# Shielded Cat6A keystone jack, wired without tools

## Who it is for
Installers who end shielded four-pair cable in patch panels and wall plates. Punch-down tools are slow and get lost, and wires hidden during termination cause faults. This is a middle-priced product.

## Goals
- One person wires it on site with bare hands, using no more than 100 N.
- Each wire can be seen in place before it is connected.
- It can be opened and rewired 20 times.

## Must fit
- RJ45 plugs to IEC 60603-7; 750 matings.
- Keystone hole 14.7 x 19.3 mm, in sheet of 1.5 to 1.65 mm. It snaps in with under 30 N and comes out at the rear without tools or moving its neighbours.
- Ports as close as 17.5 mm, centre to centre.
- Cable 5 to 8 mm across; solid conductors 22 to 26 AWG (copper 0.40 to 0.64 mm), 1.1 to 1.6 mm over insulation. Installers carry cable ties.

## Limits
- Depth behind the panel's front: 35 mm. Height: 28 mm.
- Mass: 20 g, since a full panel carries dozens.

## Electrical
- 10GBASE-T to 500 MHz. Mated near-end crosstalk of at least 54 dB at 100 MHz and 34 dB at 500 MHz; far-end crosstalk to the Cat6A limits.
- Unbroken shield from cable braid to plug and panel.
- Power over Ethernet: 90 W, 57 V, 1 A a contact.

## Environment
- Indoors, dry, -10 to 60 °C. Insulation flame-rated V-0.

## Volume and supply
- 1,000,000 a year.
- We are an ordinary connector maker with presses, moulding, machining and assembly lines. Outside firms supply castings, drawn and turned parts, plating, circuit boards, springs, rubber and die-cut goods.

The designer's answer:

# From a bare hand to eight gas-tight joints

## What the brief really asks
Three demands pull against each other: the force to connect eight wires, a port pitch of 17.5 mm, and crosstalk at 500 MHz.

Pushing an insulated wire into a slotted blade takes an estimated 15 to 20 N, so eight take 120 to 160 N. The hand may give 100 N. The jack therefore needs leverage, and the lever must fit the port pitch.

## Options weighed

| Choice | Taken | Rejected, and why |
|---|---|---|
| Driving the wires home | Two hinged wings squeezed together | Thumb on a cap: 120 to 160 N. A single lever would need a separate cover to close the shield |
| Wire layout | Two rows of four | One row across: 8 x 2.9 = 23.2 mm, wider than the port |
| Blade stance | 45° to the wire | Square to it: 2.8 mm blades at 2.9 mm leave 0.1 mm between them. At 45° they stand 1.65 mm apart, face to face |
| Contact to blade | Circuit board | One stamped piece per wire: no place for capacitors that can be trimmed |
| Shell | Zinc | Plated plastic: far lighter, but the pivots see 42 MPa or more |

The last figure shares the cap's 160 N among four stubs, each 1.9 mm across with 0.5 mm of full-diameter engagement: 40 / (1.9 x 0.5) = 42 MPa. While the wings stand open, the fingers' push can add half as much again. Polycarbonate yields near 60 MPa and creeps below that; zinc carries it easily. The price is mass.

## Wings that shut on the wires
The installer lays the wires in a loose cap, where he can see them, trims them and sets the cap on the towers. The wings pivot 6.75 mm either side of the middle. One has horns reaching 4.3 mm past the middle, the other prongs reaching 7.7 mm. These meet the cap 3.7 mm above its seat.

As the wings close, the contact runs back along their undersides toward the pivots. The load's lever shrinks from 11 mm on the horns, so force builds as the copper enters the blades. I estimate 85 N by hand for 23 AWG and about 100 N for 22 AWG.

Two loops on one wing drop 0.3 mm behind catches on the other. They lie above and below the jack, because the port pitch leaves no room at the sides. Shut, the wings also complete the shield.

## Blades that suit thick and thin copper
The fork's slot is 0.55 mm wide, which a punch can cut in 0.4 mm strip. Turned 45°, it looks narrower to the wire: 0.55 cos 45° - 0.4 sin 45° = 0.1 mm. Every conductor from 0.40 to 0.64 mm spreads it.

The blade's tail is a press-fit eye, 1.0 mm across for a 0.9 mm plated hole. Soldering it would heat the polycarbonate housing well past its softening point.

## Contacts and crosstalk
Eight springs of 0.3 mm phosphor bronze wait in the socket at 1.02 mm pitch. Right behind the plug, odd and even contacts part to rows 6.7 mm apart. With capacitors inside the four-layer board, this opposes the plug's own crosstalk. I estimate 1.0 to 1.8 N on each plug contact.

A glass-filled carrier grips the roots and withstands soldering. A comb keeps the arms apart and holds their tips bent under a lip.

At 1 A, about 10 mm of contact, even if it were 0.45 x 0.3 mm throughout, would have some 10 mΩ and lose 10 mW.

## Shield and panel
The braid is tied to a saddle on the loop wing. A stainless clip joins that wing to the body and to both sides of the plug. Polycarbonate pads, 0.25 mm thick, face the cut wire ends: film of that thickness is sold rated V-0, which plain polyester isn't.

The body has a fixed lug; the sprung latch belongs to the plastic housing. It bends over 11 mm and must give 1.0 mm to pass the hole's edge: strain is 1.5 x 1.15 x 1.0 / 11² = 1.4 %, which polycarbonate takes and zinc doesn't. The force is 2300 x 9.6 x 1.15³ x 1.0 / (4 x 11³) = 6 N, or about 7 N of push up the 31° ramp with friction of 0.3.

## Pieces and processes at a million a year

| Piece | Material and process | What it asks of the shape |
|---|---|---|
| Body | Zinc, hot-chamber die cast, nickel plated, bought | Draft of 0.6° in the deep rooms; slides for lug, recesses and pivot seats |
| Two wings | The same | Parted through the stubs; loop slots open to the die |
| IDC housing, wire cap | Polycarbonate V0, injection moulded | Blade pockets open at the top; slides for barbs and necked notches |
| Contact carrier, comb | PBT-GF30 V0, injection moulded | Plain two-plate shapes |
| 8 IDC blades | Phosphor bronze, progressive die, tin plated | Flat; slot wider than the strip is thick |
| 8 contacts | Phosphor bronze, progressive die, gold where the plug wipes | 0.7 mm bend radius; overbent for preload |
| Shield clip | 301 stainless, 0.15 mm, progressive die | Bend radius four times the thickness |
| Circuit board | FR4, 1.6 mm, bought | Notches for snap arms and clip |
| 4 insulating pads | Polycarbonate V0 film, 0.25 mm, steel-rule die, bought | Rounded corners, no holes |

## Order of assembly
1. Press the blades into the housing from the top.
2. Press the contacts into the carrier, then the comb over their tips.
3. Fit and solder the board.
4. Press the housing's blades into the board.
5. Slide the shield clip into the body, then the insert until it snaps.
6. Stick the pads in the wings, slide the stubs into their seats from the front and dent the seat walls behind them.
7. Test the wire map and pack the cap loose.

## Check against the brief

| Target | Verdict |
|---|---|
| RJ45 plug, keystone hole and sheet | Met on size: socket 11.9 x 6.8 mm at the stop, nose 14.5 x 16 mm, 1.8 mm for the sheet |
| Copper 0.40 to 0.64 mm, insulation 1.1 to 1.6 mm | To be tested; the thickest insulation is squeezed in the 1.3 mm tower slots |
| 17.5 mm port pitch | Not shown: 17.0 mm wide, about 17.2 mm with the latch's play, and two noses can shift 14.7 - 14.5 = 0.2 mm closer in their holes. Casting tolerance and pivot play must be fitted into the 0.1 mm left |
| Depth 35 mm, height 28 mm | Met: 38.9 - 8.2 = 30.7 mm, and 25.1 mm over the loops |
| Mass 20 g | Missed: 31 g |
| Hand force 100 N | To be tested; no margin at 22 AWG |
| Wires seen before connection | Met: they lie in the loose cap's open notches |
| Cable 5 to 8 mm | 8 mm: met, the cap's bore is over 9 mm. 5 mm: to be tested; the tie must draw it 2.2 mm off centre onto the saddle |
| Panel snap under 30 N, release without tools | Snap: met by calculation, about 7 N. Release, with neighbours in place: to be tested; a fingertip must reach the latch in the 6.7 mm between panel and wings, or the latch needs a tab there |
| 750 matings, 20 rewirings | To be tested |
| Crosstalk | Near-end: to be tested; estimates are 57 and 40 dB. Far-end: missed, by an estimated 0.4 dB from pair 4-5 to 7-8 |
| Shield path | Complete by layout; resistance to be tested |
| 1 A, 57 V, 90 W | Loss is small; heating and insulation to be tested |
| -10 to 60 °C | To be tested |
| V-0 | Met by board and pad film; the mouldings' grades must be shown to hold the rating at their thin walls, such as the comb's 0.4 mm |
| Middle price | Not costed; due before release, with aluminium castings |

The mass is my largest concession: three zinc castings give strong pivots and a closed shield. To meet 20 g, all three must be cast in aluminium before release: about 26 g of the jack is zinc, which would become 26 x 2.7 / 6.7 = 10.5 g, or some 16 g in all. That costs cold-chamber casting, dearer plating and more draft in the deep rooms. The body's wall behind the latch, 0.6 mm thick, is also thinner than aluminium fills reliably, and room to thicken it has to be found between latch and board. The body's other thinned walls, the loops and dented seats must be proved again. The board's capacitors must be trimmed on the first samples. Before release, the coupling between pairs 4-5 and 7-8 must also be reworked on the board, and samples must meet the far-end limit; winning back the 0.4 dB may use some of the near-end margin of 57 - 54 = 3 dB. The model has neither change yet: it still shows the zinc castings, and only the board's outline and holes, without layers or capacitors. If friction reaches about 0.4, the installer must thumb the cap down to 3 mm before the wings will drive it. The undersides of horns and prongs must be reshaped to cure that and to gain margin at 22 AWG. Nothing springs the wings open either; the loops are prised up. Their strain over 20 openings and the force on bare fingers have yet to be worked out; if either is too high, the loops must be thinner, as the port pitch leaves no room to lengthen them.

design.py (build123d, millimetres) builds the pieces and their assembly, and ends with product, the parts list, where each made piece names the folder of its shop programs. Its other words: bodies: what moves as one, the first standing still; joins: how the copies of a body hold; joints: a tree, each at 0 in the pose drawn; after: joints that move first; holds_by: the pair that keeps a setting, or hand, or load; loose: taken away before the rest moves; lifted: off the floor for this move; flexible: thin and springy; stops: copies that meet at the end of a range; followers: pushed along until they touch; order: each copy with the way it comes from, and how far; show: about six seconds of the product at work; set: formed after fitting; beside: lies by the product; bends: pressed aside as the other moves; limbs: a latch, tab or flap that bends as part of its piece; yearly: how many are made in a year; spec: the ratings, loads, sizes and flows of such a product; turn: leaves its place by turning; tools: tool points with their payload.

FILE: design.py
"""Shielded toolless Cat6A keystone jack."""
from math import copysign, cos, radians, tan

from build123d import *


DRAFT, CORE_DRAFT = 0.6, 1.5  # deep walls lean so that they leave their dies
SLOPE, CORE_SLOPE = tan(radians(DRAFT)), tan(radians(CORE_DRAFT))
MARK = 0.15  # depth of the arrows that show which way the cap goes
WING_ARROWS, CAP_ARROW = [(-1.5, 22.8), (1.5, 22.8)], (-2.8, -7.6)

# Keystone face, for a panel hole of 14.7 x 19.3 in sheet of 1.5 to 1.65
NOSE_W, NOSE_H = 14.5, 16
LATCH_SPAN, PANEL_Z, STEP_Z = 19.6, 8.2, 10  # over nose and free latch, so that the latch presses on the hole's edge
LUG_W, LUG_H, LUG_L = 8.2, 1.3, 2.5

# RJ45 jack, IEC 60603-7: the sizes hold at the plug's stop, after plating
SOCKET_W, SOCKET_H, SOCKET_Y, SOCKET_DEPTH, PLATE = 11.9, 6.8, -0.1, 8.5, 0.01
KEY_W, KEY_Y = 6.3, 5.1
TAB_W, TAB_Y = 4.06, 6.7
SHOULDER_Z, PITCH = 2.4, 1.02

# Body
REAR_Y = -0.8  # the middle of everything behind the nose
BOX_W, BOX_H, BOX_TOP = 16.6, 19, 19.1
POCKET_W, POCKET_H = 14.8, 15.9
RECESS_W, RECESS_TOP_W, RECESS_KNEE, RECESS_LINE, RECESS_TOP = 12.8, 7.2, 15.3, 15.5, 16.5
LATCH_WALL_Y, CHIN_Z = 8.65, 12.4
CHIN_RELIEF, CHIN_RELIEF_TOP, BACKSTOP_W = 0.15, 15, 6
FACE_WALL, BAY_Z, POCKET_Z, NARROW_W = 1.6, 12, 13.4, 13.1
CHANNEL_W, CHANNEL_Y, GROOVE_X, STOP_X = 10.6, -7.2, 6.45, 4.95
WINDOW_W, WINDOW_TOP, SILL_W, SILL_Y, SILL_T = 2.6, 14.9, 2.4, 11.3, 1.2
PIVOT_X, PIVOT_Z, STAKE_Y, STAKE = 6.75, 14.1, 7, 0.4
SEAT_D, SEAT_DEPTH = 2, 0.7

# Board: its pads keep 1.4 of creepage from the body
BOARD_W, BOARD_H, BOARD_T, BOARD_Z = 14.6, 15.7, 1.6, 14.9
SIDE_NOTCH_W, SIDE_NOTCH_X, END_NOTCH_W, END_NOTCH_Y = 9.6, 6.2, 2.7, 6.3
BOARD_TOP = BOARD_Z + BOARD_T
BLADE_HOLE, CONTACT_HOLE, TAIL_OUT, PAD_ROOM = 0.9, 0.7, 0.6, 2.1

# IDC housing, for cores of 1.1 to 1.6
HOUSING_W, ROW_Y, ROW_T, TOWER_TOP = 14.7, 6.3, 4.4, 26.3
FLOOR_Z, FLOOR_T, LEDGE_Y, LEDGE_Z, LEDGE_T = 19.9, 1.15, 9.7, 20.3, 1.1
WIRE_X = (-5.5, -2.6, 2.6, 5.5)
SLOT_W, SLOT_Z, MOUTH_W, MOUTH_H = 1.3, 22, 2.4, 0.9
KEYWAY_W, KEYWAY_DEPTH = 1.4, 1
LATCH_W, LATCH_T, LATCH_KNEE, LATCH_LEAN, RIDGE_W, RIDGE_H = 9.6, 1.15, 6.9, 4.2, 8.2, 0.7
LATCH_TIP, LATCH_LAND = 5.6, 0.35  # the tip lies 0.7 inside the panel's hole, and leads the latch in
LATCH_BEND = 6.8  # degrees: the ridge clears the panel by 0.3, and the latch meets its backstop
SPIGOT_IN, SPIGOT_OUT = 4.3, 7.9
SOLDER_ROOM = 0.4  # a chamfer keeps the spigots' feet off the solder of the contacts' tails
ARM_W, ARM_T, ARM_TIP, BARB, BARB_PLAY = 2.2, 1.1, 13.5, 0.5, 0.3  # the barbs catch 0.4 deep, and strain their arms by 3 % on the way in
ARM_RELIEF = 0.35  # behind each arm's tip, which swings back into the carrier's notch

# IDC blade, for conductors of 0.4 to 0.64. Seen along the wire its fork is 0.1 open, and the copper spreads it
BLADE_T, BLADE_W, BLADE_TOP, BLADE_ANGLE = 0.4, 2.8, 26, 45
FORK_W, FORK_Z, FORK_MOUTH, FORK_THROAT = 0.55, 18.6, 2.3, 24.1
SHANK_W, SHANK_TOP, TINE_ROOM = 1.4, 17.5, 0.1
EYE_W, EYE_NECK, EYE_LEG, EYE_LAND = 1, 0.75, 0.33, 0.4  # press-fit eye, IEC 60352-5, drawn free, for a plated hole of 0.85 to 0.95
GRIP = 0.06  # interference of what is pressed into a moulding

# Socket contacts: each presses a plug of crimp height 5.89 to 6.15 with 1 to 1.8 N, at 19 to 24 degrees and under 550 MPa
CONTACT_T, CONTACT_W, CONTACT_R = 0.3, 0.45, 0.7
TOUCH_Y, TOUCH_Z, ARM_ANGLE, LEAD_Z, LEAD_ANGLE, TIP_Z = -2.4, 7.4, 14, 6.2, 35, 3.3
TAPER_Z, RUN_Z = 9.4, 12.55
ODD_Y, ODD_W, ODD_WIDE_Z, ODD_KNEE_Z, ODD_TURN_Y = 2, 1.5, 12.1, 8.4, 0.35
EVEN_Y, EVEN_W, EVEN_WIDE_Z, EVEN_TURN_Z = -4.7, 1.05, 12, 12.3

# Carrier and comb of the contacts
CARRIER_W, TAIL_ROOM, POST_X, POST_D = 13, 1.4, 5.3, 1
COMB_W, COMB_FLOOR, RAIL_T, RAIL_Y, CONTACT_SLOT = 10.5, 0.85, 1, -3.6, 0.6
COMB_BED, COMB_LIP, COMB_TEETH, TONGUE_Y, TONGUE_H = 2.6, 3.9, 4.4, -3.1, 1.8

# Shield clip
CLIP_T, CLIP_W, CLIP_R, CLIP_Y, BRIDGE_Z = 0.15, 2, 0.6, 1.8, 11.3
CLIP_LEG_X, CLIP_KNEE_Z, CLIP_CREST_X, CLIP_CREST_Z, CLIP_TIP = 6.35, 9.4, 5.65, 4.8, 1.9  # a plug bends each leaf by 0.25
FINGER_Y, FINGER_Z, FINGER_KNEE_Z, FINGER_CREST, FINGER_TIP = -0.9, 9.6, 17.2, (8, 20.4), (7.6, 21.2)  # the shut loop wing bends it by 0.5

# Wings, drawn shut, with their rims on x = 0 and their backs toward -x
WING_X, BACK_T, SIDE_T = 8.5, 1, 1.35
WIDE_Y, NARROW_Y, RETURN_Y = 12.4, 11.4, 10.4
WING_Z, BACK_Z, WIDE_Z, WING_TOP = 16.7, 19.5, 25.1, 33.2
EAR_Y, EAR_T, EAR_R = 9.6, 1.5, 1.75
STUB_D, STUB_L = 1.9, 0.75
LIP_T, LIP_H, LIP_TOP, LIP_PLAY = 0.65, 0.8, 29.5, 0.05
HORN_X, HORN_Y, HORN_W, HORN_ROOT, HORN_TIP, HORN_RISE = 4.3, 9.85, 1.7, 2.4, 1.2, 0.45
CRADLE_R, CRADLE_X, CRADLE_W = 6.2, 3.2, 11.9
CATCH_Z, CATCH_W, CATCH_L, CATCH_H, CATCH_PLAY, PRY_W = 29.7, 1.1, 2.6, 0.45, 0.15, 4  # the loops catch 0.3 deep
PRONG_X, PRONG_Y, PRONG_W, END_T = 7.7, 9.3, 3.1, 1
LOOP_X, LOOP_ROOT, LOOP_CROWN, LOOP_Y, LOOP_T, LOOP_END_T = 7.9, 2.2, 0.5, 11.5, 1.05, 0.6
LOOP_Z, LOOP_W, LOOP_SLOT, LOOP_BEND = 26, 6.9, 1.8, 3
SLIT_L = 6
SADDLE_R, SADDLE_T, SADDLE_X, SADDLE_TOP, FLANGE_R, FLANGE_T = 4.7, 1, 4, 38.9, 7.2, 0.8
CATCH_OPEN, LOOP_OPEN, WING_SWING = 132, 123.5, 157
PAD_W, PAD_H, PAD_T, PAD_R, PAD_X, PAD_Z = 5.8, 5.2, 0.25, 0.5, 4.2, 20.8

# Wire cap, drawn as it lies on the housing, with its shoulder toward +x
CAP_W, CAP_L, CAP_UNDER, CAP_TOP = 14.6, 19.5, 6.2, 7.5
COMB_WALL, INNER_COMB_Y = 1.15, 3.4
NOTCH_W, NOTCH_TOP, NOTCH_NECK, NECK_Z = 1.6, 3.2, 1, 0.8
KEY_PLAY, STUFFER_W, STUFFER_GAP = 0.1, 1.15, 2
COLLAR_R, BORE_R, COLLAR_TOP = 5.8, 4.7, 11.7
CAM_TOP, CAM_FLARE = 10.7, 5.4
CORING_D, CORING_X = 1.6, 5.4
CAP_AT, CAP_TURN = Vector(1.3, -28.6), 93

ON_BASE = (Align.CENTER, Align.MIN)
CONTACT_X = [(pin - 3.5) * PITCH for pin in range(8)]
CONTACT_HOLES = [(x, (ODD_Y, EVEN_Y)[pin % 2] - REAR_Y) for pin, x in enumerate(CONTACT_X)]
# Each blade's shank and tail lie at its inner edge, away from the body's walls
BLADE_PLACES = [Location((x, y), copysign(BLADE_ANGLE if x > 0 else 180 - BLADE_ANGLE, y)) for y in (-ROW_Y, ROW_Y) for x in WIRE_X]
TAIL_X, SHANK_X = (EYE_W - BLADE_W) / 2, (SHANK_W - BLADE_W) / 2
BLADE_HOLES = [tuple((place * Pos(TAIL_X, 0)).position)[:2] for place in BLADE_PLACES]
LEDGE_UNDER, BARB_Z, COMB_Y = LEDGE_Z - LEDGE_T, WINDOW_TOP - BARB_PLAY, CHANNEL_Y - 0.05
HORN_Z, PRONG_Z = LEDGE_Z + CAP_TOP, LEDGE_Z + CAM_TOP


def mirrored(half):
    """A whole outline from its right half."""
    return [*half, *[(-x, *rest) for x, *rest in reversed(half)]]


def arrow(length):
    """An arrow about the origin that points along +x."""
    tip, neck = length / 2, length / 2 - 1.9
    return [(tip, 0), (neck, 1.2), (neck, 0.5), (-tip, 0.5), (-tip, -0.5), (neck, -0.5), (neck, -1.2)]


def plug_room():
    """What the plug enters: the opening for its body, and the two steps for its latch."""
    with BuildPart() as room:
        with BuildSketch(), Locations((0, SOCKET_Y)):
            Rectangle(*[size + 2 * (PLATE + SOCKET_DEPTH * SLOPE) for size in (SOCKET_W, SOCKET_H)])
        extrude(amount=SOCKET_DEPTH, taper=DRAFT)
        with BuildSketch():
            Rectangle(KEY_W, KEY_Y, align=ON_BASE)
            Rectangle(TAB_W, TAB_Y, align=ON_BASE)
        extrude(amount=SHOULDER_Z)
    return room.part


def recess_outline():
    """The recess in each side of the body, in y and z."""
    left, right = REAR_Y - RECESS_TOP_W / 2, REAR_Y + RECESS_TOP_W / 2
    with BuildSketch() as outline:
        Polygon((-RECESS_W / 2, STEP_Z), (RECESS_W / 2, STEP_Z), (right, RECESS_KNEE), (right, RECESS_TOP),
                (left, RECESS_TOP), (left, RECESS_KNEE), align=None)
    return outline.sketch


def core(x, y, width, height, floor):
    """A drafted room that opens toward the rear of the body, with these sizes at its floor."""
    depth = BOX_TOP - floor
    with BuildPart() as room:
        with BuildSketch(Plane.XY.offset(BOX_TOP)), Locations((x, y)):
            RectangleRounded(width + 2 * depth * SLOPE, height + 2 * depth * SLOPE, 0.2 + depth * SLOPE)
        extrude(amount=-depth, taper=DRAFT)
    return room.part


def rear_room():
    with BuildPart() as room:
        # Pocket for carrier, board and housing, less the metal that keeps the side recesses blind
        add(core(0, REAR_Y, POCKET_W, POCKET_H, POCKET_Z))
        with BuildSketch(Plane.YZ):
            add(recess_outline())
            offset(amount=0.65)
        extrude(amount=BOX_W, both=True, mode=Mode.SUBTRACT)
        add(core(0, REAR_Y, NARROW_W, POCKET_H - 2, POCKET_Z))
        with BuildSketch(Plane.XY.offset(BOARD_Z - 0.5)), Locations((0, REAR_Y)), Locations(*BLADE_HOLES):
            Circle(PAD_ROOM)
        extrude(amount=BOX_TOP - BOARD_Z)  # round the board's pads
        add(core(0, (CHANNEL_Y + RAIL_Y + 0.6) / 2, CHANNEL_W, RAIL_Y + 0.6 - CHANNEL_Y, FACE_WALL))  # comb
        add(core(0, CLIP_Y, 2 * GROOVE_X, CLIP_W + 0.2, FACE_WALL))  # shield clip
        add(core(STOP_X, FINGER_Y + 0.5, 2 * (GROOVE_X - STOP_X), CLIP_W + 1.2, CLIP_KNEE_Z))  # its finger
        add(core(0, TAB_Y / 2, KEY_W, TAB_Y, SHOULDER_Z))  # the plug's latch, behind its shoulders
        add(core(0, SOCKET_Y, 2 * STOP_X, SOCKET_H - 0.4, SOCKET_DEPTH))  # between the plug's stops
        add(core(0, SOCKET_Y, SOCKET_W, 2 * TAB_Y - 0.6, BAY_Z))  # behind the stops
    return room.part


def latch_face(z):
    """Where the latch's outer face lies at a height: it leans out past the edge of the panel's hole."""
    return NOSE_H / 2 - LATCH_SPAN - REAR_Y + (z - PANEL_Z) * tan(radians(LATCH_LEAN))


def latch_back(z):
    """And its inner face, which stands nearly upright ahead of the body's chin."""
    return latch_face(max(z, CHIN_Z)) + LATCH_T - max(CHIN_Z - z, 0) * SLOPE


def make_body(staked=True):
    """The wings' stubs slide into their seats from the front; a punch, led by a notch, then dents each seat's wall in behind them."""
    with BuildPart() as body:
        with BuildSketch():
            RectangleRounded(NOSE_W, NOSE_H, 0.6)
        extrude(amount=STEP_Z)
        fillet(body.edges().group_by(Axis.Z)[0], 0.3)
        with BuildSketch(Plane.XY.offset(STEP_Z)), Locations((0, REAR_Y)):
            RectangleRounded(BOX_W, BOX_H, 0.5)
        extrude(amount=BOX_TOP - STEP_Z)
        # A blind recess in each side, with a line across its top
        with BuildPart(mode=Mode.PRIVATE) as recess:
            with BuildSketch(Plane.YZ.offset(NOSE_W / 2)):
                add(recess_outline())
            extrude(amount=2)
            with Locations((NOSE_W / 2, REAR_Y, (RECESS_LINE + RECESS_TOP) / 2)):
                Box(0.1, RECESS_TOP_W - 0.8, RECESS_TOP - RECESS_LINE)
        add([recess.part, recess.part.mirror(Plane.YZ)], mode=Mode.SUBTRACT)
        # Room for the panel latch to give way
        with Locations((0, -NOSE_H / 2, STEP_Z)):
            Box(BOX_W, 4, CHIN_Z - STEP_Z, align=(Align.CENTER, Align.MAX, Align.MIN), mode=Mode.SUBTRACT)
        with BuildSketch(Plane.YZ), Locations((REAR_Y - LATCH_WALL_Y, 0)):
            Polygon((CHIN_RELIEF, CHIN_Z), (0, CHIN_RELIEF_TOP), (0, BOX_TOP), (-2, BOX_TOP), (-2, CHIN_Z), align=None)
        extrude(amount=LATCH_W / 2 + 0.3, both=True, mode=Mode.SUBTRACT)
        # The latch's backstop, which a side load reaches before the lug comes off the panel
        stop = REAR_Y + latch_back(PANEL_Z) + (LEDGE_UNDER - PANEL_Z) * tan(radians(LATCH_BEND))
        with BuildSketch(Plane.YZ):
            Polygon((-NOSE_H / 2, PANEL_Z), (stop, PANEL_Z), (stop, CHIN_Z), (-NOSE_H / 2, CHIN_Z), align=None)
        extrude(amount=BACKSTOP_W / 2, both=True)
        # Fixed lug, the sill on which each wing stops when it is shut, and the windows for the housing's barbs
        with BuildSketch(Plane.YZ), Locations((NOSE_H / 2, PANEL_Z)):
            Polygon((0, 0), (0, -LUG_L), (LUG_H, -0.5), (LUG_H, 0), align=None)
        extrude(amount=LUG_W / 2, both=True)
        with Locations((0, REAR_Y, WING_Z + (PIVOT_X - SILL_W / 2) * SLOPE)):
            Box(SILL_W, SILL_Y, SILL_T, align=(Align.CENTER, Align.MIN, Align.MAX))
        with Locations((0, REAR_Y, WINDOW_TOP)):
            Box(WINDOW_W, BOX_H, WINDOW_TOP - ARM_TIP, align=(Align.CENTER, Align.CENTER, Align.MAX), mode=Mode.SUBTRACT)
        # Seats of the stubs: the wings' load pulls them into the solid top
        dent = [(0, PIVOT_Z), (-STAKE, CHIN_Z), (0, CHIN_Z - 2 * STAKE)]
        with BuildPart(mode=Mode.PRIVATE) as seats:
            with BuildSketch(Plane.XZ.offset(SEAT_DEPTH - BOX_H / 2)), Locations((PIVOT_X, PIVOT_Z)):
                Circle(SEAT_D / 2)
                Rectangle(SEAT_D, PIVOT_Z - STEP_Z, align=(Align.CENTER, Align.MAX))
                if staked:
                    Polygon(*[(SEAT_D / 2 + x, z - PIVOT_Z) for x, z in dent], align=None, mode=Mode.SUBTRACT)
            extrude(amount=-SEAT_DEPTH)
            with BuildSketch(Plane.XZ.offset(-STAKE_Y)), Locations((BOX_W / 2, 0)):
                Polygon(*dent, align=None)
            extrude(amount=STAKE_Y - BOX_H / 2 + (0 if staked else SEAT_DEPTH))
            mirror(about=Plane.YZ)
            mirror(about=Plane.XZ)
        add(Pos(0, REAR_Y) * seats.part, mode=Mode.SUBTRACT)
        add(plug_room(), mode=Mode.SUBTRACT)
        add(rear_room(), mode=Mode.SUBTRACT)
    return body.part


def blade_pockets():
    """Open to the top, with room for the tines to spread and twist."""
    depth = TOWER_TOP - SHANK_TOP
    with BuildPart() as pockets:
        with BuildSketch(Plane.XY.offset(TOWER_TOP)), Locations(*BLADE_PLACES):
            Rectangle(BLADE_W + 2 * TINE_ROOM + 2 * depth * SLOPE, BLADE_T + TINE_ROOM + 2 * depth * SLOPE)
        extrude(amount=-depth, taper=DRAFT)
    return pockets.part

def make_idc_housing():
    floor_under, lean = FLOOR_Z - FLOOR_T, (TOWER_TOP - LEDGE_UNDER) * SLOPE
    row_in, row_out, side = ROW_Y - ROW_T / 2, ROW_Y + ROW_T / 2, HOUSING_W / 2
    with BuildPart() as housing:
        # The section through floor, tower rows and ledges, and the two spigots that fit the body and hold the board down
        half = [(SPIGOT_IN, floor_under), (SPIGOT_IN, BOARD_TOP + TAIL_OUT), (SPIGOT_IN + SOLDER_ROOM, BOARD_TOP),
                (SPIGOT_OUT, BOARD_TOP), (SPIGOT_OUT, LEDGE_UNDER), (LEDGE_Y, LEDGE_UNDER),
                (LEDGE_Y, LEDGE_Z), (row_out, LEDGE_Z), (row_out - lean, TOWER_TOP), (row_in + lean, TOWER_TOP), (row_in, FLOOR_Z)]
        with BuildSketch(Plane.YZ) as section:
            Polygon(*mirrored(half), align=None)
            fillet([v for v in section.vertices() if abs(v.X) > row_out + 0.5 and v.Y > FLOOR_Z], 0.5)
        extrude(amount=side, both=True)
        # The view along the wires: four slots with pointed teeth between them
        foot, high = SLOT_W / 2, TOWER_TOP - SLOT_Z - SLOT_W / 2
        with BuildSketch(Plane.XZ):
            Polygon(*mirrored([(side, BOARD_TOP), (side, LEDGE_UNDER), (side - lean, TOWER_TOP)]), align=None)
            with Locations(*[(x, SLOT_Z + foot) for x in WIRE_X]):
                Circle(foot, mode=Mode.SUBTRACT)
                Polygon(*mirrored([(foot, 0), (foot + 0.05, high - MOUTH_H), (MOUTH_W / 2, high)]), align=None, mode=Mode.SUBTRACT)
        extrude(amount=LEDGE_Y, both=True, mode=Mode.INTERSECT)
        add(blade_pockets(), mode=Mode.SUBTRACT)
        # Holes that grip the blades' shanks, and a notch for the shield clip's finger
        with BuildSketch(Plane.XY.offset(BOARD_TOP)), Locations(*BLADE_PLACES), Locations((SHANK_X, 0)):
            Rectangle(SHANK_W - GRIP, BLADE_T)
        extrude(amount=SHANK_TOP - BOARD_TOP, mode=Mode.SUBTRACT)
        with Locations((side, FINGER_Y - REAR_Y, FLOOR_Z)):
            Box(2 * (side - GROOVE_X), CLIP_W + 0.6, 3 * FLOOR_T, mode=Mode.SUBTRACT)
        # Keyways, both toward the latch, so that the cap fits one way only
        for y, floor in ((-row_out, LEDGE_Z), (row_in, FLOOR_Z)):
            with BuildSketch(Plane.XY.offset(TOWER_TOP)), Locations((0, y)):
                Rectangle(KEYWAY_W, 2 * KEYWAY_DEPTH + 2 * lean)
            extrude(amount=floor - TOWER_TOP, taper=DRAFT, mode=Mode.SUBTRACT)
        # A snap arm in a recess of each spigot, whose barb catches in the body's window
        with BuildSketch(Plane.XY.offset(BOARD_TOP)):
            Polygon(*mirrored([(ARM_W / 2 + 0.2, END_NOTCH_Y - 0.1), (ARM_W / 2 + 1.4, SPIGOT_OUT)]), align=None)
            mirror(about=Plane.XZ)
        extrude(amount=LEDGE_UNDER - BOARD_TOP, mode=Mode.SUBTRACT)
        with BuildSketch(Plane.YZ):
            with Locations((SPIGOT_OUT, 0)):
                Polygon((-ARM_T - 0.3, LEDGE_UNDER), (-ARM_T, LEDGE_UNDER - 0.5), (0.1 - ARM_T, BARB_Z), (ARM_RELIEF - ARM_T, ARM_TIP),
                        (-0.2, ARM_TIP), (BARB, BARB_Z - 0.2), (BARB, BARB_Z), (0, BARB_Z), (0, LEDGE_UNDER), align=None)
            mirror(about=Plane.YZ)
        extrude(amount=ARM_W / 2, both=True)
        # Panel latch, and its ridge, which holds the panel's sheet against the body's step
        with BuildPart():
            with BuildSketch(Plane.YZ) as tongue:
                Polygon(*[(latch_face(z), z) for z in (LEDGE_Z, LATCH_KNEE)], (latch_back(LATCH_TIP) - LATCH_LAND, LATCH_TIP),
                        *[(latch_back(z), z) for z in (LATCH_TIP, CHIN_Z, LEDGE_Z)], align=None)
                fillet(tongue.vertices().group_by(Axis.Y)[-1].sort_by(Axis.X)[0], 0.8)
            extrude(amount=LATCH_W / 2, both=True)
            with BuildSketch(Plane.XZ) as outline:
                Polygon(*mirrored([(LATCH_W / 2 - 0.15, LATCH_TIP), (LATCH_W / 2, LEDGE_UNDER), (LATCH_W / 2, LEDGE_Z)]), align=None)
                fillet(outline.vertices().group_by(Axis.Y)[0], 0.6)
            extrude(amount=-latch_face(LATCH_TIP), mode=Mode.INTERSECT)
        with BuildSketch(Plane.YZ):
            crest = latch_face(PANEL_Z) - RIDGE_H
            Polygon((crest + 1, PANEL_Z), (crest, PANEL_Z), (crest, PANEL_Z - 0.3), (latch_face(LATCH_KNEE), LATCH_KNEE), align=None)
        extrude(amount=RIDGE_W / 2, both=True)
        with BuildSketch(Plane.XY.offset(FLOOR_Z)):
            Polygon(*arrow(6), align=None)
        extrude(amount=-MARK, mode=Mode.SUBTRACT)
        with BuildSketch(Plane.XY.offset(TOWER_TOP)), Locations((0, ROW_Y + KEYWAY_DEPTH / 2)):
            Circle(0.8)
        extrude(amount=-MARK, mode=Mode.SUBTRACT)
    return housing.part

def eye_outline(inset=0, point=()):
    """The eye swells from a neck at each face of the board to a belly between them. Inset by a leg, it is the eye's opening."""
    middle = BOARD_Z + BOARD_T / 2
    half = [(EYE_NECK / 2, BOARD_TOP), (EYE_W / 2, middle + EYE_LAND / 2), (EYE_W / 2, middle - EYE_LAND / 2), (EYE_NECK / 2, BOARD_Z), *point]
    return [(TAIL_X + x, z) for x, z in mirrored([(inset - x, z) for x, z in half])]


def blade_outline():
    """The blade's edge in its own x and the product's z, from its tail round to it again."""
    left, right = -BLADE_W / 2, BLADE_W / 2
    return [*eye_outline(point=[(0.2, BOARD_Z - TAIL_OUT)]), (left + SHANK_W, BOARD_TOP), (left + SHANK_W, SHANK_TOP),
            (right, SHANK_TOP), (right, BLADE_TOP), (left, BLADE_TOP), (left, BOARD_TOP + 0.2)]


def make_idc_blade():
    """A fork on a press-fit tail, whose eye closes in the board's hole."""
    with BuildPart() as blade:
        with BuildSketch():
            Polygon(*blade_outline(), align=None)
            with Locations((0, BLADE_TOP)):
                SlotOverall(2 * (BLADE_TOP - FORK_Z), FORK_W, rotation=90, mode=Mode.SUBTRACT)
            Polygon(*mirrored([(FORK_W / 2, FORK_THROAT), (FORK_MOUTH / 2, BLADE_TOP)]), align=None, mode=Mode.SUBTRACT)
            Polygon(*eye_outline(EYE_LEG), align=None, mode=Mode.SUBTRACT)
        extrude(amount=BLADE_T / 2, both=True)
    return blade.part


def bent_strip(path, thickness, width, radius):
    """A strip whose middle follows the corners of path, with bends of that inside radius."""
    with BuildPart() as strip:
        with BuildLine():
            FilletPolyline(*path, radius=radius + thickness / 2)
        with BuildSketch(Plane(path[0], x_dir=(0, 0, 1), z_dir=Vector(path[1]) - Vector(path[0]))):
            Rectangle(width, thickness)
        sweep()
    return strip.part


def on_arm(z):
    """A point of the contacts' middle line, in y and z: the arm that the plug wipes, and the steeper lead-in ahead of it."""
    return TOUCH_Y + (max(z, LEAD_Z) - TOUCH_Z) * tan(radians(ARM_ANGLE)) - max(LEAD_Z - z, 0) * tan(radians(LEAD_ANGLE)), z


# From the tail to the tip. Odd and even contacts part right behind the plug, which turns their coupling against the plug's crosstalk
ODD_PATH = [(ODD_Y, BOARD_TOP + TAIL_OUT), (ODD_Y, RUN_Z), (ODD_TURN_Y, RUN_Z), *map(on_arm, (ODD_KNEE_Z, LEAD_Z, TIP_Z))]
EVEN_PATH = [(EVEN_Y, BOARD_TOP + TAIL_OUT), (EVEN_Y, RUN_Z), *map(on_arm, (EVEN_TURN_Z, LEAD_Z, TIP_Z))]


def contact_edge(wide, wide_z):
    """Half widths along z: a narrow tail, a root that is as wide as its bending moment asks, and an arm that fits the plug's slots."""
    narrow = CONTACT_W / 2
    return [(narrow, BOARD_TOP + TAIL_OUT), (narrow, BOARD_Z), (wide / 2, BOARD_Z - 0.4), (wide / 2, wide_z), (narrow, TAPER_Z), (narrow, TIP_Z - 1)]


def contact(path, wide, wide_z):
    with BuildPart() as spring:
        add(bent_strip(path, CONTACT_T, wide, CONTACT_R))
        with BuildSketch(Plane.ZY):
            Polygon(*mirrored(contact_edge(wide, wide_z)), align=None)
        extrude(amount=BOX_H, both=True, mode=Mode.INTERSECT)
    return spring.part


def make_odd_contact():
    return contact(ODD_PATH, ODD_W, ODD_WIDE_Z)


def make_even_contact():
    return contact(EVEN_PATH, EVEN_W, EVEN_WIDE_Z)


CLIP_PATH = mirrored([(CLIP_T / 2 - GROOVE_X - 0.02, CLIP_TIP), (-CLIP_CREST_X, CLIP_CREST_Z), (-CLIP_LEG_X, CLIP_KNEE_Z), (-CLIP_LEG_X, BRIDGE_Z)])
FINGER_PATH = [(CLIP_LEG_X, FINGER_Z), (CLIP_LEG_X, FINGER_KNEE_Z), FINGER_CREST, FINGER_TIP]
FINGER_OFF, FINGER_ROOT = CLIP_Y - FINGER_Y, 1


def make_shield_clip():
    """A bridge with two leaves, whose tips press on the body and whose crests on the plug's shield, and a finger that earths the loop wing."""
    with BuildPart() as clip:
        add(bent_strip(CLIP_PATH, CLIP_T, CLIP_W, CLIP_R))
        with Locations((0, 0, FINGER_OFF)):
            add(bent_strip(FINGER_PATH, CLIP_T, CLIP_W, CLIP_R))
        with Locations(FINGER_PATH[0]):
            Box(CLIP_T, FINGER_ROOT, FINGER_OFF, align=(Align.CENTER, Align.MIN, Align.MIN))
    return clip.part


def board_outline():
    with BuildSketch() as outline:
        Rectangle(BOARD_W, BOARD_H)
        with GridLocations(BOARD_W, 0, 2, 1):
            Rectangle(BOARD_W - 2 * SIDE_NOTCH_X, SIDE_NOTCH_W, mode=Mode.SUBTRACT)
        with GridLocations(0, BOARD_H, 1, 2):
            Rectangle(END_NOTCH_W, BOARD_H - 2 * END_NOTCH_Y, mode=Mode.SUBTRACT)
        fillet(outline.vertices(), 0.5)
    return outline.sketch


def make_circuit_board():
    with BuildPart() as board:
        with BuildSketch():
            add(board_outline())
            for holes, d in ((BLADE_HOLES, BLADE_HOLE), (CONTACT_HOLES, CONTACT_HOLE)):
                with Locations(*holes):
                    Circle(d / 2, mode=Mode.SUBTRACT)
        extrude(amount=BOARD_T)
    return board.part


def make_contact_carrier():
    """A plate that grips the contacts' roots and keeps the board off the body. Two posts keep the shield clip in"""
    with BuildPart() as carrier:
        with BuildSketch(Plane.XY.offset(POCKET_Z)):
            add(board_outline())
            Rectangle(CARRIER_W, BOARD_H, mode=Mode.INTERSECT)
            with Locations(*BLADE_HOLES):
                Circle(TAIL_ROOM / 2, mode=Mode.SUBTRACT)
            for holes, wide in ((CONTACT_HOLES[0::2], ODD_W), (CONTACT_HOLES[1::2], EVEN_W)):
                with Locations(*holes):
                    Rectangle(wide - GRIP, CONTACT_T, mode=Mode.SUBTRACT)
            with Locations((0, TONGUE_Y - REAR_Y)), GridLocations(COMB_W - RAIL_T, 0, 2, 1):
                Rectangle(RAIL_T, TONGUE_H - GRIP, mode=Mode.SUBTRACT)
        extrude(amount=BOARD_Z - POCKET_Z)
        with BuildSketch(Plane.XY.offset(POCKET_Z)), Locations((0, CLIP_Y - REAR_Y)), GridLocations(2 * POST_X, 0, 2, 1):
            Circle(POST_D / 2)
        extrude(amount=BRIDGE_Z + CLIP_T - POCKET_Z)
    return carrier.part


def comb_room():
    """The comb's trough, and a slot for each contact's tip, whose roof slopes as the tip does."""
    floor, roof = COMB_Y + COMB_FLOOR, CONTACT_T / 2 / cos(radians(LEAD_ANGLE))
    with BuildPart() as room:
        with BuildSketch(Plane.XY.offset(POCKET_Z)), Locations((0, floor)):
            Rectangle(COMB_W - 2 * RAIL_T, BOARD_H, align=ON_BASE)
        extrude(amount=COMB_TEETH - POCKET_Z, taper=DRAFT)
        with BuildSketch(Plane.YZ):
            Polygon((floor + 0.1, COMB_TEETH), (floor + 0.1, COMB_BED), *[(on_arm(z)[0] + roof, z) for z in (COMB_BED, COMB_LIP)],
                    (RAIL_Y, COMB_LIP), (RAIL_Y, COMB_TEETH), align=None)
        slot = extrude(amount=CONTACT_SLOT / 2, both=True, mode=Mode.PRIVATE)
        with Locations(*[(x, 0) for x in CONTACT_X]):
            add(slot)
    return room.part


def make_contact_comb():
    """A tray that keeps the contacts apart and off the body, and holds their tips bent under its lip. Two tongues press into the carrier"""
    with BuildPart() as comb:
        with BuildSketch(Plane.XY.offset(POCKET_Z)), Locations((0, COMB_Y)):
            Rectangle(COMB_W, RAIL_Y - COMB_Y, align=ON_BASE)
        extrude(amount=FACE_WALL + 0.1 - POCKET_Z, taper=DRAFT)
        add(comb_room(), mode=Mode.SUBTRACT)
        with Locations((0, TONGUE_Y, BAY_Z + 0.1)), GridLocations(COMB_W - RAIL_T, 0, 2, 1):
            Box(RAIL_T, TONGUE_H, BOARD_Z - BAY_Z - 0.2, align=(Align.CENTER, Align.CENTER, Align.MIN))
    return comb.part


def wing_inside(top, grown=0):
    """The outline of a wing's hollow at the rim, in y and z; grown moves it into the wall."""
    wide, narrow, low = WIDE_Y - SIDE_T + grown, NARROW_Y - SIDE_T + grown, WING_Z + BACK_T - grown
    knee = WIDE_Z - SIDE_T + grown
    with BuildSketch() as inside:
        Polygon(*mirrored([(RETURN_Y, WING_Z - 1), (RETURN_Y, low), (wide, low), (wide, knee), (narrow, knee + 0.6), (narrow, top)]), align=None)
        fillet([v for v in inside.vertices() if abs(v.X) > wide - 0.1 or v.Y > knee], 0.55)
    return inside.sketch


def wing_hollow(roof):
    """The room for housing and cap; at the back wall its roof touches the cap."""
    depth = WING_X - BACK_T
    with BuildPart() as hollow:
        with BuildSketch(Plane.YZ):
            add(wing_inside(roof + depth * CORE_SLOPE))
        extrude(amount=-depth, taper=CORE_DRAFT)
        fillet(hollow.edges().group_by(Axis.X)[0], 0.3)
    return hollow.part


def wing_shell(roof, crown):
    """What both wings share. The narrow part is widest at x = -crown."""
    with BuildPart() as shell:
        for x, half, z0, z1, r in ((PIVOT_X, WIDE_Y, WING_Z, WIDE_Z, 1), (crown, NARROW_Y, BACK_Z + 1, WING_TOP, 0.6)):
            with BuildPart() as block:
                with BuildSketch(Plane.YZ.offset(-x)) as outline, Locations((0, z0)):
                    RectangleRounded(2 * half, z1 - z0, r, align=ON_BASE)
                extrude(amount=x, taper=DRAFT)
                extrude(outline.sketch, amount=x - WING_X, taper=DRAFT)
                fillet(block.edges().group_by(Axis.X)[0], 0.4)
        add(wing_hollow(roof), mode=Mode.SUBTRACT)
        with Locations((-WING_X, 0, WING_Z)):
            Box(3 * BACK_T, 2 * EAR_Y, 2 * (BACK_Z - WING_Z), mode=Mode.SUBTRACT)
        # Ears, with the stubs on which the wing turns
        with BuildPart() as ears:
            with BuildSketch(Plane.XZ.offset(-EAR_Y)), Locations((-PIVOT_X, PIVOT_Z)):
                Circle(EAR_R)
                Rectangle(2 * EAR_R, WING_Z + BACK_T - PIVOT_Z, align=ON_BASE)
            extrude(amount=-EAR_T)
            with BuildSketch(Plane.XZ.offset(-EAR_Y)), Locations((-PIVOT_X, PIVOT_Z)):
                Circle(STUB_D / 2)
            extrude(amount=STUB_L)
            chamfer(ears.edges().group_by(Axis.Y)[0], 0.15)
            mirror(about=Plane.XZ)
    return shell.part


def prong_room():
    """Behind the catch wing's end wall, where the other wing's prongs come to lie."""
    with BuildPart() as room:
        with BuildSketch(Plane.YZ), Locations((0, HORN_Z + HORN_ROOT)):
            RectangleRounded(2 * (NARROW_Y - SIDE_T), 5, 0.5, align=ON_BASE)
        extrude(amount=-WING_X, taper=CORE_DRAFT)
    return room.part


def make_catch_wing():
    under = HORN_Z + (WING_X - BACK_T) * CORE_SLOPE
    with BuildPart() as wing:
        add(wing_shell(HORN_Z, PIVOT_X))
        add(prong_room(), mode=Mode.SUBTRACT)
        with BuildSketch(Plane.XZ) as horn:
            Polygon((0, under), (HORN_X, under + HORN_RISE), (HORN_X, under + HORN_RISE + HORN_TIP), (0, HORN_Z + HORN_ROOT), align=None)
            fillet(horn.vertices().group_by(Axis.X)[-1], 0.4)
        extrude(amount=HORN_Y - 0.15, both=True)
        with BuildSketch(Plane.YZ.offset(-WING_X)), Locations((0, HORN_Z + 1)):
            RectangleRounded(CRADLE_W, WING_TOP - HORN_Z - 1, 0.4, align=ON_BASE)
        extrude(amount=WING_X - CRADLE_X, taper=DRAFT)
        with BuildSketch(Plane.XY.offset(HORN_Z - 0.1)):
            Circle(CRADLE_R)
            Polygon((-1, 0), (-1, CRADLE_R - 0.1), (HORN_X, HORN_Y - HORN_W), (HORN_X, 0), align=None)
            Polygon((0, HORN_Y - 0.15), (HORN_X, HORN_Y - 0.25), (HORN_X, HORN_Y), (0, HORN_Y), align=None)
            mirror(about=Plane.XZ)
        extrude(amount=WING_TOP, mode=Mode.SUBTRACT)
        # Lip that overlaps the seam
        with BuildSketch(Plane.YZ):
            add(wing_inside(WING_TOP, LIP_T))
            add(wing_inside(WING_TOP), mode=Mode.SUBTRACT)
            Rectangle(2 * WIDE_Y, LIP_TOP, align=ON_BASE, mode=Mode.INTERSECT)
        extrude(amount=LIP_H)
        # Catches, and behind each a notch for prising the loop off
        with BuildSketch(Plane.XY.offset(CATCH_Z)):
            with Locations((-PIVOT_X, NARROW_Y)):
                Polygon((0, -0.2), (CATCH_L, -0.2), (0.3, CATCH_H), (0, CATCH_H), align=None)
            mirror(about=Plane.XZ)
        extrude(amount=CATCH_W / 2, both=True)
        with Locations(*[(-PIVOT_X, y, CATCH_Z) for y in (-NARROW_Y, NARROW_Y)]):
            Box(2, 0.6, PRY_W, align=(Align.MAX, Align.CENTER, Align.CENTER), mode=Mode.SUBTRACT)
        with BuildSketch(Plane.YZ.offset(BACK_T - WING_X)), Locations(*WING_ARROWS):
            Polygon(*arrow(5), rotation=-90, align=None)
        extrude(amount=-MARK, mode=Mode.SUBTRACT)
    return wing.part


def loop_slots():
    length = LOOP_ROOT + 1 + PIVOT_X + CATCH_PLAY
    with BuildPart() as slots:
        with BuildSketch(Plane.YZ.offset(-LOOP_ROOT - 1)), Locations(*[(side * (NARROW_Y + 1), CATCH_Z) for side in (-1, 1)]):
            Rectangle(2.2, LOOP_SLOT + 2 * length * SLOPE)
        extrude(amount=length, taper=DRAFT)
    return slots.part


def loop_reliefs():
    """A slit in the end wall lets each side wall spring with its loop, and a round lets the loop run into that wall"""
    wall, back = NARROW_Y - SIDE_T, -LIP_H - 0.1
    with BuildPart() as reliefs:
        with BuildSketch(Plane.XY.offset(LOOP_Z - 0.5)) as plan:
            Polygon((0, PRONG_Y), (0, LOOP_Y - 0.04), (back, LOOP_Y - 0.05), (back, wall + 0.1), (-SLIT_L, wall + 0.04), (-SLIT_L, PRONG_Y + 0.06), align=None)
            fillet(plan.vertices().group_by(Axis.X)[0], 0.3)
            fillet(plan.vertices().sort_by(Axis.Y)[-2], 0.7)
            mirror(about=Plane.XZ)
        extrude(amount=WING_TOP - WIDE_Z)
    return reliefs.part

def make_loop_wing():
    under, gap, outer = PRONG_Z + (WING_X - BACK_T) * CORE_SLOPE, PRONG_Y - PRONG_W, LOOP_Y + LOOP_T
    with BuildPart() as wing:
        add(wing_shell(PRONG_Z, LOOP_CROWN))
        # Rebate for the other wing's lip
        with BuildSketch(Plane.YZ):
            add(wing_inside(under, LIP_T + LIP_PLAY))
            Rectangle(2 * (WIDE_Y - SIDE_T + LIP_T + LIP_PLAY), BACK_Z, align=ON_BASE)
        extrude(amount=-LIP_H - LIP_PLAY, mode=Mode.SUBTRACT)
        # Two prongs that press on the cap's shoulder, with room for its collar and the cable between them
        with BuildSketch(Plane.XZ) as prong:
            Polygon((0, under), (PRONG_X, under + 0.1), (PRONG_X, WING_TOP - 0.1), (0, WING_TOP - LOOP_CROWN * SLOPE), align=None)
            fillet(prong.vertices().group_by(Axis.X)[-1], 0.6)
        extrude(amount=PRONG_Y, both=True)
        with BuildSketch(Plane.YZ.offset(PRONG_X)), Locations((0, WING_TOP - END_T + 0.05)):
            RectangleRounded(2 * gap, 3, 0.45, align=(Align.CENTER, Align.MAX))
        extrude(amount=-PRONG_X - CRADLE_R, taper=DRAFT, mode=Mode.SUBTRACT)
        with BuildSketch(Plane.XY.offset(PRONG_Z)):
            Circle(SADDLE_R)
            Polygon((-1.2, 0), (-1.2, SADDLE_R - 0.2), (CRADLE_X + 0.4, gap - 0.1), (PRONG_X, gap + 0.3), (PRONG_X, 0), align=None)
            Polygon((0, PRONG_Y), (PRONG_X, PRONG_Y - 0.15), (PRONG_X, PRONG_Y), align=None)
            mirror(about=Plane.XZ)
        extrude(amount=WING_TOP, mode=Mode.SUBTRACT)
        # Saddle for the braid and its cable tie
        with BuildPart():
            with BuildSketch(Plane.XZ), Locations((SADDLE_R, WING_TOP - 0.5)):
                high, wide = SADDLE_TOP - WING_TOP + 0.5, FLANGE_R - SADDLE_R
                Polygon((0, 0), (SADDLE_T, 0), (SADDLE_T, high - FLANGE_T), (wide, high - FLANGE_T), (wide, high), (0, high), align=None)
            revolve(axis=Axis.Z)
            split(bisect_by=Plane.YZ.offset(-SADDLE_X), keep=Keep.BOTTOM)
        # Latch loops, which thin toward the lead-in at their tips
        with BuildPart():
            with BuildSketch(Plane.XY.offset(LOOP_Z)):
                Polygon((-LOOP_ROOT, NARROW_Y - 0.2), (0, NARROW_Y - 0.2), (0, LOOP_Y - 0.04), (LOOP_X - 0.4, LOOP_Y + 0.05), (LOOP_X, LOOP_Y + 0.2),
                        (LOOP_X, LOOP_Y + 0.05 + LOOP_END_T), (-LOOP_CROWN, outer), align=None)
                mirror(about=Plane.XZ)
            extrude(amount=LOOP_W)
            with BuildSketch(Plane.XZ) as side, Locations((0, LOOP_Z)):
                Polygon((-LOOP_ROOT, 0.1), (-LOOP_CROWN, 0), (LOOP_X, 0.15), (LOOP_X, LOOP_W - 0.15), (-LOOP_CROWN, LOOP_W),
                        (-LOOP_ROOT, LOOP_W - 0.1), align=None)
                fillet(side.vertices().group_by(Axis.X)[-1], 0.9)
            extrude(amount=outer, both=True, mode=Mode.INTERSECT)
        add([loop_slots(), loop_reliefs()], mode=Mode.SUBTRACT)
    return wing.part


def make_insulating_pad():
    with BuildPart() as pad:
        with BuildSketch():
            RectangleRounded(PAD_W, PAD_H, PAD_R)
        extrude(amount=PAD_T)
    return pad.part


def wire_notches():
    """Four notches in x and z, whose necks keep the wires in."""
    tooth = NECK_Z + 0.05
    with BuildSketch() as notches, Locations(*[(x, NECK_Z) for x in WIRE_X]):
        Rectangle(NOTCH_NECK + 2 * tooth, 2 * NECK_Z - 0.4, align=(Align.CENTER, Align.MAX))
        Rectangle(NOTCH_NECK + 0.2, NECK_Z, align=ON_BASE)
        with GridLocations(NOTCH_NECK + 2 * tooth, 0, 2, 1):
            Circle(tooth, mode=Mode.SUBTRACT)
        with Locations((0, (NOTCH_TOP - NECK_Z) / 2)):
            SlotOverall(NOTCH_TOP - NECK_Z, NOTCH_W, rotation=90)
    return notches.sketch


def cap_coring():
    """Two pockets under the shoulder keep its walls even"""
    with BuildPart() as coring:
        with BuildSketch(Plane.XY.offset(CAP_UNDER)), Locations((CORING_X, -ROW_Y), (CORING_X, ROW_Y)):
            Circle(CORING_D / 2)
        extrude(amount=CAM_TOP - CAP_TOP, taper=1)
    return coring.part


def make_wire_cap():
    end = CAP_L / 2
    with BuildPart() as cap:
        # Plate, the shoulder that flares out from the collar, and the collar
        with BuildSketch(Plane.XY.offset(CAP_UNDER)):
            RectangleRounded(CAP_W, CAP_L, 0.4)
        extrude(amount=CAP_TOP - CAP_UNDER, taper=DRAFT)
        fillet(cap.edges().group_by(Axis.Z)[-1], 0.3)
        with BuildPart() as shoulder:
            with BuildSketch(Plane.XY.offset(CAP_UNDER)) as flare:
                Rectangle(CAP_W / 2, CAP_L, align=(Align.MIN, Align.CENTER))
                with GridLocations(0, 2 * (COLLAR_R + CAM_FLARE - 0.1), 1, 2):
                    Circle(CAM_FLARE, mode=Mode.SUBTRACT)
                fillet([v for v in flare.vertices() if abs(v.Y) > end - 0.1], 0.7)
            extrude(amount=CAM_TOP - CAP_UNDER, taper=DRAFT)
            fillet([e for e in shoulder.edges().group_by(Axis.Z)[-1] if e.center().X > 1], 0.6)
        with BuildSketch(Plane.XY.offset(CAP_TOP)):
            Circle(COLLAR_R)
        extrude(amount=COLLAR_TOP - CAP_TOP, taper=DRAFT)
        with BuildSketch(Plane.XY.offset(COLLAR_TOP)):
            Circle(BORE_R)
        extrude(amount=CAP_UNDER - COLLAR_TOP, taper=DRAFT, mode=Mode.SUBTRACT)
        fillet(cap.edges().group_by(Axis.Z)[-1], 0.2)
        # Four combs, one on each side of each tower row, and the two keys that keep the cap level
        outer = end - COMB_WALL / 2
        with BuildSketch(Plane.XY.offset(CAP_UNDER)):
            with Locations(*[(0, y) for y in (-outer, -INNER_COMB_Y, INNER_COMB_Y, outer)]):
                RectangleRounded(CAP_W, COMB_WALL, 0.4)
            with Locations((0, COMB_WALL - end), (0, INNER_COMB_Y + COMB_WALL / 2)):
                Rectangle(KEYWAY_W - KEY_PLAY, 2 * KEYWAY_DEPTH - 0.2)
        extrude(amount=-CAP_UNDER, taper=DRAFT)
        # Ribs that run in the towers' slots, guide the cap, and push each wire in close to both sides of its blade
        with BuildSketch(Plane.XY.offset(CAP_UNDER)), Locations(*[(x, y) for x in WIRE_X for y in (-ROW_Y, ROW_Y)]):
            Rectangle(STUFFER_W, ROW_T + COMB_WALL)
            Rectangle(STUFFER_W, STUFFER_GAP, mode=Mode.SUBTRACT)
        extrude(amount=NOTCH_TOP - NOTCH_W / 2 - CAP_UNDER, taper=DRAFT)
        with BuildSketch(Plane.XZ):
            add(wire_notches())
        extrude(amount=end, both=True, mode=Mode.SUBTRACT)
        add(cap_coring(), mode=Mode.SUBTRACT)
        with BuildSketch(Plane.XY.offset(CAP_TOP)), Locations(CAP_ARROW):
            Polygon(*arrow(5), align=None)
        extrude(amount=-MARK, mode=Mode.SUBTRACT)
    return cap.part


def opened(angle):
    """A wing on the -x side, swung open about its stubs."""
    return Pos(-PIVOT_X, 0, PIVOT_Z) * Rot(0, -angle, 0) * Pos(PIVOT_X, 0, -PIVOT_Z)


REAR = Pos(0, REAR_Y, 0)

CATCH_PLACE, LOOP_PLACE = REAR * opened(CATCH_OPEN), REAR * Rot(0, 0, 180) * opened(LOOP_OPEN)
PAD_PLACES = [Pos(-PAD_X, side * (WIDE_Y - SIDE_T - PAD_X * CORE_SLOPE), PAD_Z) * Rot(0, 0, side * CORE_DRAFT) * Rot(side * 90, 0, 0) for side in (-1, 1)]

if __name__ == "__main__":
    blade, pad, odd, even = make_idc_blade(), make_insulating_pad(), make_odd_contact(), make_even_contact()
    assembly = Compound(children=[
        Location((0, 0, 0)) * make_body(),  # Body-1
        REAR * make_idc_housing(),  # IDC housing-1
        *[REAR * place * Rot(90, 0, 0) * blade for place in BLADE_PLACES],  # IDC blade
        REAR * Pos(0, 0, BOARD_Z) * make_circuit_board(),  # Circuit board-1
        REAR * make_contact_carrier(),  # Contact carrier-1
        Location((0, 0, 0)) * make_contact_comb(),  # Contact comb-1
        *[Plane.YZ.offset(x).location * odd for x in CONTACT_X[0::2]],  # Odd contact
        *[Plane.YZ.offset(x).location * even for x in CONTACT_X[1::2]],  # Even contact
        Plane.XZ.offset(-CLIP_Y).location * make_shield_clip(),  # Shield clip-1
        CATCH_PLACE * make_catch_wing(),  # Catch wing-1
        LOOP_PLACE * make_loop_wing(),  # Loop wing-1
        *[wing * place * pad for wing in (CATCH_PLACE, LOOP_PLACE) for place in PAD_PLACES],  # Insulating pad
        Location(CAP_AT, -CAP_TURN) * make_wire_cap(),  # Wire cap-1
    ])

BLADES = [f"IDC blade-{n}" for n in range(1, 9)]
CONTACTS = [f"{kind} contact-{n}" for kind in ("Odd", "Even") for n in range(1, 5)]
CAP_LIFT, CAP_STROKE = 42, 3.7  # the hand lifts the cap onto the towers, and the wings press it home
SQUEEZE = [(CAP_STROKE, 39, 35), (2.8, 34, 30), (1.6, 27, 23), (0.5, 16, 13), (0, 7, 4)]  # the cap's height, and how far each wing is still open
LOOPS = [("near loop", 1), ("far loop", -1)]
CAP_WAY = Vector(0, REAR_Y) - CAP_AT
CAP_SWING = CAP_AT + CAP_WAY / 2 + CAP_WAY.rotate(Axis.Z, 90) / 2 / tan(radians(CAP_TURN / 2))
product = {
    "name": "Shielded toolless Cat6A keystone jack",
    "yearly": 1000000,
    "pieces": {
        "Body": {"folder": "body", "material": "zinc", "finish": "nickel", "set": True},
        "Catch wing": {"folder": "catch_wing", "material": "zinc", "finish": "nickel"},
        "Loop wing": {"folder": "loop_wing", "material": "zinc", "finish": "nickel"},
        "IDC housing": {"folder": "idc_housing", "material": "PC V0", "finish": "white plastic"},
        "Wire cap": {"folder": "wire_cap", "material": "PC V0", "finish": "white plastic"},
        "Contact carrier": {"folder": "contact_carrier", "material": "PBT-GF30 V0", "finish": "black plastic"},
        "Contact comb": {"folder": "contact_comb", "material": "PBT-GF30 V0", "finish": "black plastic"},
        "IDC blade": {"folder": "idc_blade", "material": "phosphor bronze", "finish": "tin"},
        "Odd contact": {"folder": "odd_contact", "material": "phosphor bronze", "finish": "gold", "flexible": True},
        "Even contact": {"folder": "even_contact", "material": "phosphor bronze", "finish": "gold", "flexible": True},
        "Shield clip": {"folder": "shield_clip", "material": "stainless spring steel 301", "finish": "stainless steel", "flexible": True},
        "Circuit board": {"folder": "circuit_board", "material": "FR4", "finish": "green"},
        "Insulating pad": {"folder": "insulating_pad", "material": "PC V0", "finish": "#8c8088 plastic"},
    },
    "bodies": {
        "jack": ["Body-1"],
        "catch wing": ["Catch wing-1", "Insulating pad-1", "Insulating pad-2"],
        "loop wing": ["Loop wing-1", "Insulating pad-3", "Insulating pad-4"],
        "cap": ["Wire cap-1"],
    },
    "joins": [
        *[[copy, other, "press"] for copy in BLADES for other in ("IDC housing-1", "Circuit board-1")],
        *[[copy, "Contact carrier-1", "press"] for copy in [*CONTACTS, "Contact comb-1"]],
        *[[copy, "Circuit board-1", "solder"] for copy in CONTACTS],
        ["IDC housing-1", "Body-1", "snap"],
        *[[f"Insulating pad-{n}", "Catch wing-1" if n < 3 else "Loop wing-1", "glue"] for n in range(1, 5)],
    ],
    "joints": [
        # Open, the wings swing freely; shut, the loops hold them on the catches
        {"name": "catch wing", "type": "hinge", "on": "jack", "moves": "catch wing", "at": [-PIVOT_X, REAR_Y, PIVOT_Z], "axis": [0, 1, 0],
         "range": [CATCH_OPEN - WING_SWING, CATCH_OPEN], "lifted": True, "holds_by": "hand"},
        # Both wings are squeezed together, and the loop wing shuts last and opens first
        {"name": "loop wing", "type": "hinge", "on": "jack", "moves": "loop wing", "at": [PIVOT_X, REAR_Y, PIVOT_Z], "axis": [0, -1, 0],
         "range": [LOOP_OPEN - WING_SWING, LOOP_OPEN], "lifted": True, "after": {"catch wing": CATCH_OPEN}, "holds_by": "hand"},
        # The cap has no joint: a hand carries it to the towers, and the wings drive it home and hold it
        {"name": "cap", "type": "turn-slide", "on": "jack", "moves": "cap", "at": CAP_SWING, "axis": [0, 0, 1],
         "range": {"slide": [0, CAP_LIFT], "turn": [0, CAP_TURN]}, "after": {"cap.slide": CAP_LIFT}, "loose": True},
    ],
    "stops": [
        {"joint": "loop wing", "at": LOOP_OPEN, "between": ["Loop wing-1", "Catch wing-1"]},
        {"joint": "catch wing", "at": CATCH_OPEN, "between": ["Catch wing-1", "Body-1"]},
        {"joint": "loop wing", "at": LOOP_OPEN - WING_SWING, "between": ["Loop wing-1", "Body-1"]},
        {"joint": "catch wing", "at": CATCH_OPEN - WING_SWING, "between": ["Catch wing-1", "Body-1"]},
    ],
    "limbs": [
        {"name": "panel latch", "of": "IDC housing-1", "box": [[-6, -13, 5], [6, -8.6, LEDGE_UNDER]],
         "at": [0, REAR_Y + latch_face(LEDGE_UNDER) + LATCH_T / 2, LEDGE_UNDER], "axis": [1, 0, 0], "range": [0, LATCH_BEND]},
        *[{"name": name, "of": "Loop wing-1", "box": [[0.1, min(side * NARROW_Y, side * 13), LOOP_Z - 0.2], [LOOP_X + 1, max(side * NARROW_Y, side * 13), WING_TOP]],
           "at": (LOOP_PLACE * Pos(0.1, side * (LOOP_Y + LOOP_T / 2), CATCH_Z)).position, "axis": Plane(LOOP_PLACE).z_dir * side, "range": [0, LOOP_BEND]} for name, side in LOOPS],
    ],
    "followers": [{"joint": name, "between": ["Loop wing-1", "Catch wing-1"], "toward": -1} for name, side in LOOPS],
    "bends": [["Shield clip-1", "Loop wing-1"]],
    "order": [
        {"group": "IDC unit", "steps": [
            {"put": ["IDC housing-1"]},
            {"put": BLADES, "from": [0, 0, 1], "travel": 14},
        ]},
        {"group": "insert", "steps": [
            {"put": ["Contact carrier-1"]},
            {"put": CONTACTS, "from": [0, 0, -1], "travel": 8},
            {"put": ["Contact comb-1"], "from": [0, 0, -1], "travel": 14},
            {"put": ["Circuit board-1"], "from": [0, 0, 1], "travel": 6},
            {"put": ["@IDC unit"], "from": [0, 0, 1], "travel": 14},
        ]},
        {"group": "catch wing", "steps": [
            {"put": ["Catch wing-1"]},
            {"put": ["Insulating pad-1"], "path": [[0, 3, 0], [-14, 0, 16]]},
            {"put": ["Insulating pad-2"], "path": [[0, -3, 0], [-14, 0, 16]]},
        ]},
        {"group": "loop wing", "steps": [
            {"put": ["Loop wing-1"]},
            {"put": ["Insulating pad-3"], "path": [[0, -3, 0], [12, 0, 18]]},
            {"put": ["Insulating pad-4"], "path": [[0, 3, 0], [12, 0, 18]]},
        ]},
        {"put": ["Body-1"]},
        {"put": ["Shield clip-1"], "from": [0, 0, 1], "travel": 20},
        {"put": ["@insert"], "from": [0, 0, 1], "travel": 22},
        {"put": ["@catch wing"], "path": [[0, 0, -5.2], [-15, 0, 0]]},
        {"put": ["@loop wing"], "path": [[0, 0, -5.2], [15, 0, 0]]},
        {"put": ["Wire cap-1"], "from": [0, 0, 1], "travel": 15},
    ],
    "beside": ["Wire cap-1"],
    "show": [
        {"move": {"cap.slide": CAP_LIFT}, "seconds": 0.7},
        {"move": {"cap.turn": CAP_TURN}, "seconds": 0.7},
        {"move": {"cap.slide": LEDGE_Z + CAP_STROKE}, "seconds": 0.7},
        *[{"move": {"cap.slide": LEDGE_Z + height, "catch wing": CATCH_OPEN - catch, "loop wing": LOOP_OPEN - loop},
           "seconds": 1.2 if height == CAP_STROKE else 0.4, "steady": True} for height, catch, loop in SQUEEZE],
        {"move": {"catch wing": CATCH_OPEN}, "seconds": 0.3},
        {"move": {"loop wing": LOOP_OPEN}, "seconds": 0.4},
        {"move": {"panel latch": LATCH_BEND}, "seconds": 0.5},
        {"move": {"panel latch": 0}, "seconds": 0.5},
    ],
    "spec": {
        "mates": [["Body-1", "RJ45 jack"], ["Body-1", "keystone jack"]],
        # The jack is tilted off its lug before it is pulled
        "swap": {"pull": [0, 0, 1], "grip": "Body-1", "release": "panel latch", "tools": False},
        "amps": {"Odd contact-1": 1, "Even contact-1": 1, "IDC blade-1": 1},
        # Power over Ethernet that passes through; the jack itself loses under 0.1 W of it
        "volts": 57,
        "watts": 90,
        "grams": 31,
    },
}
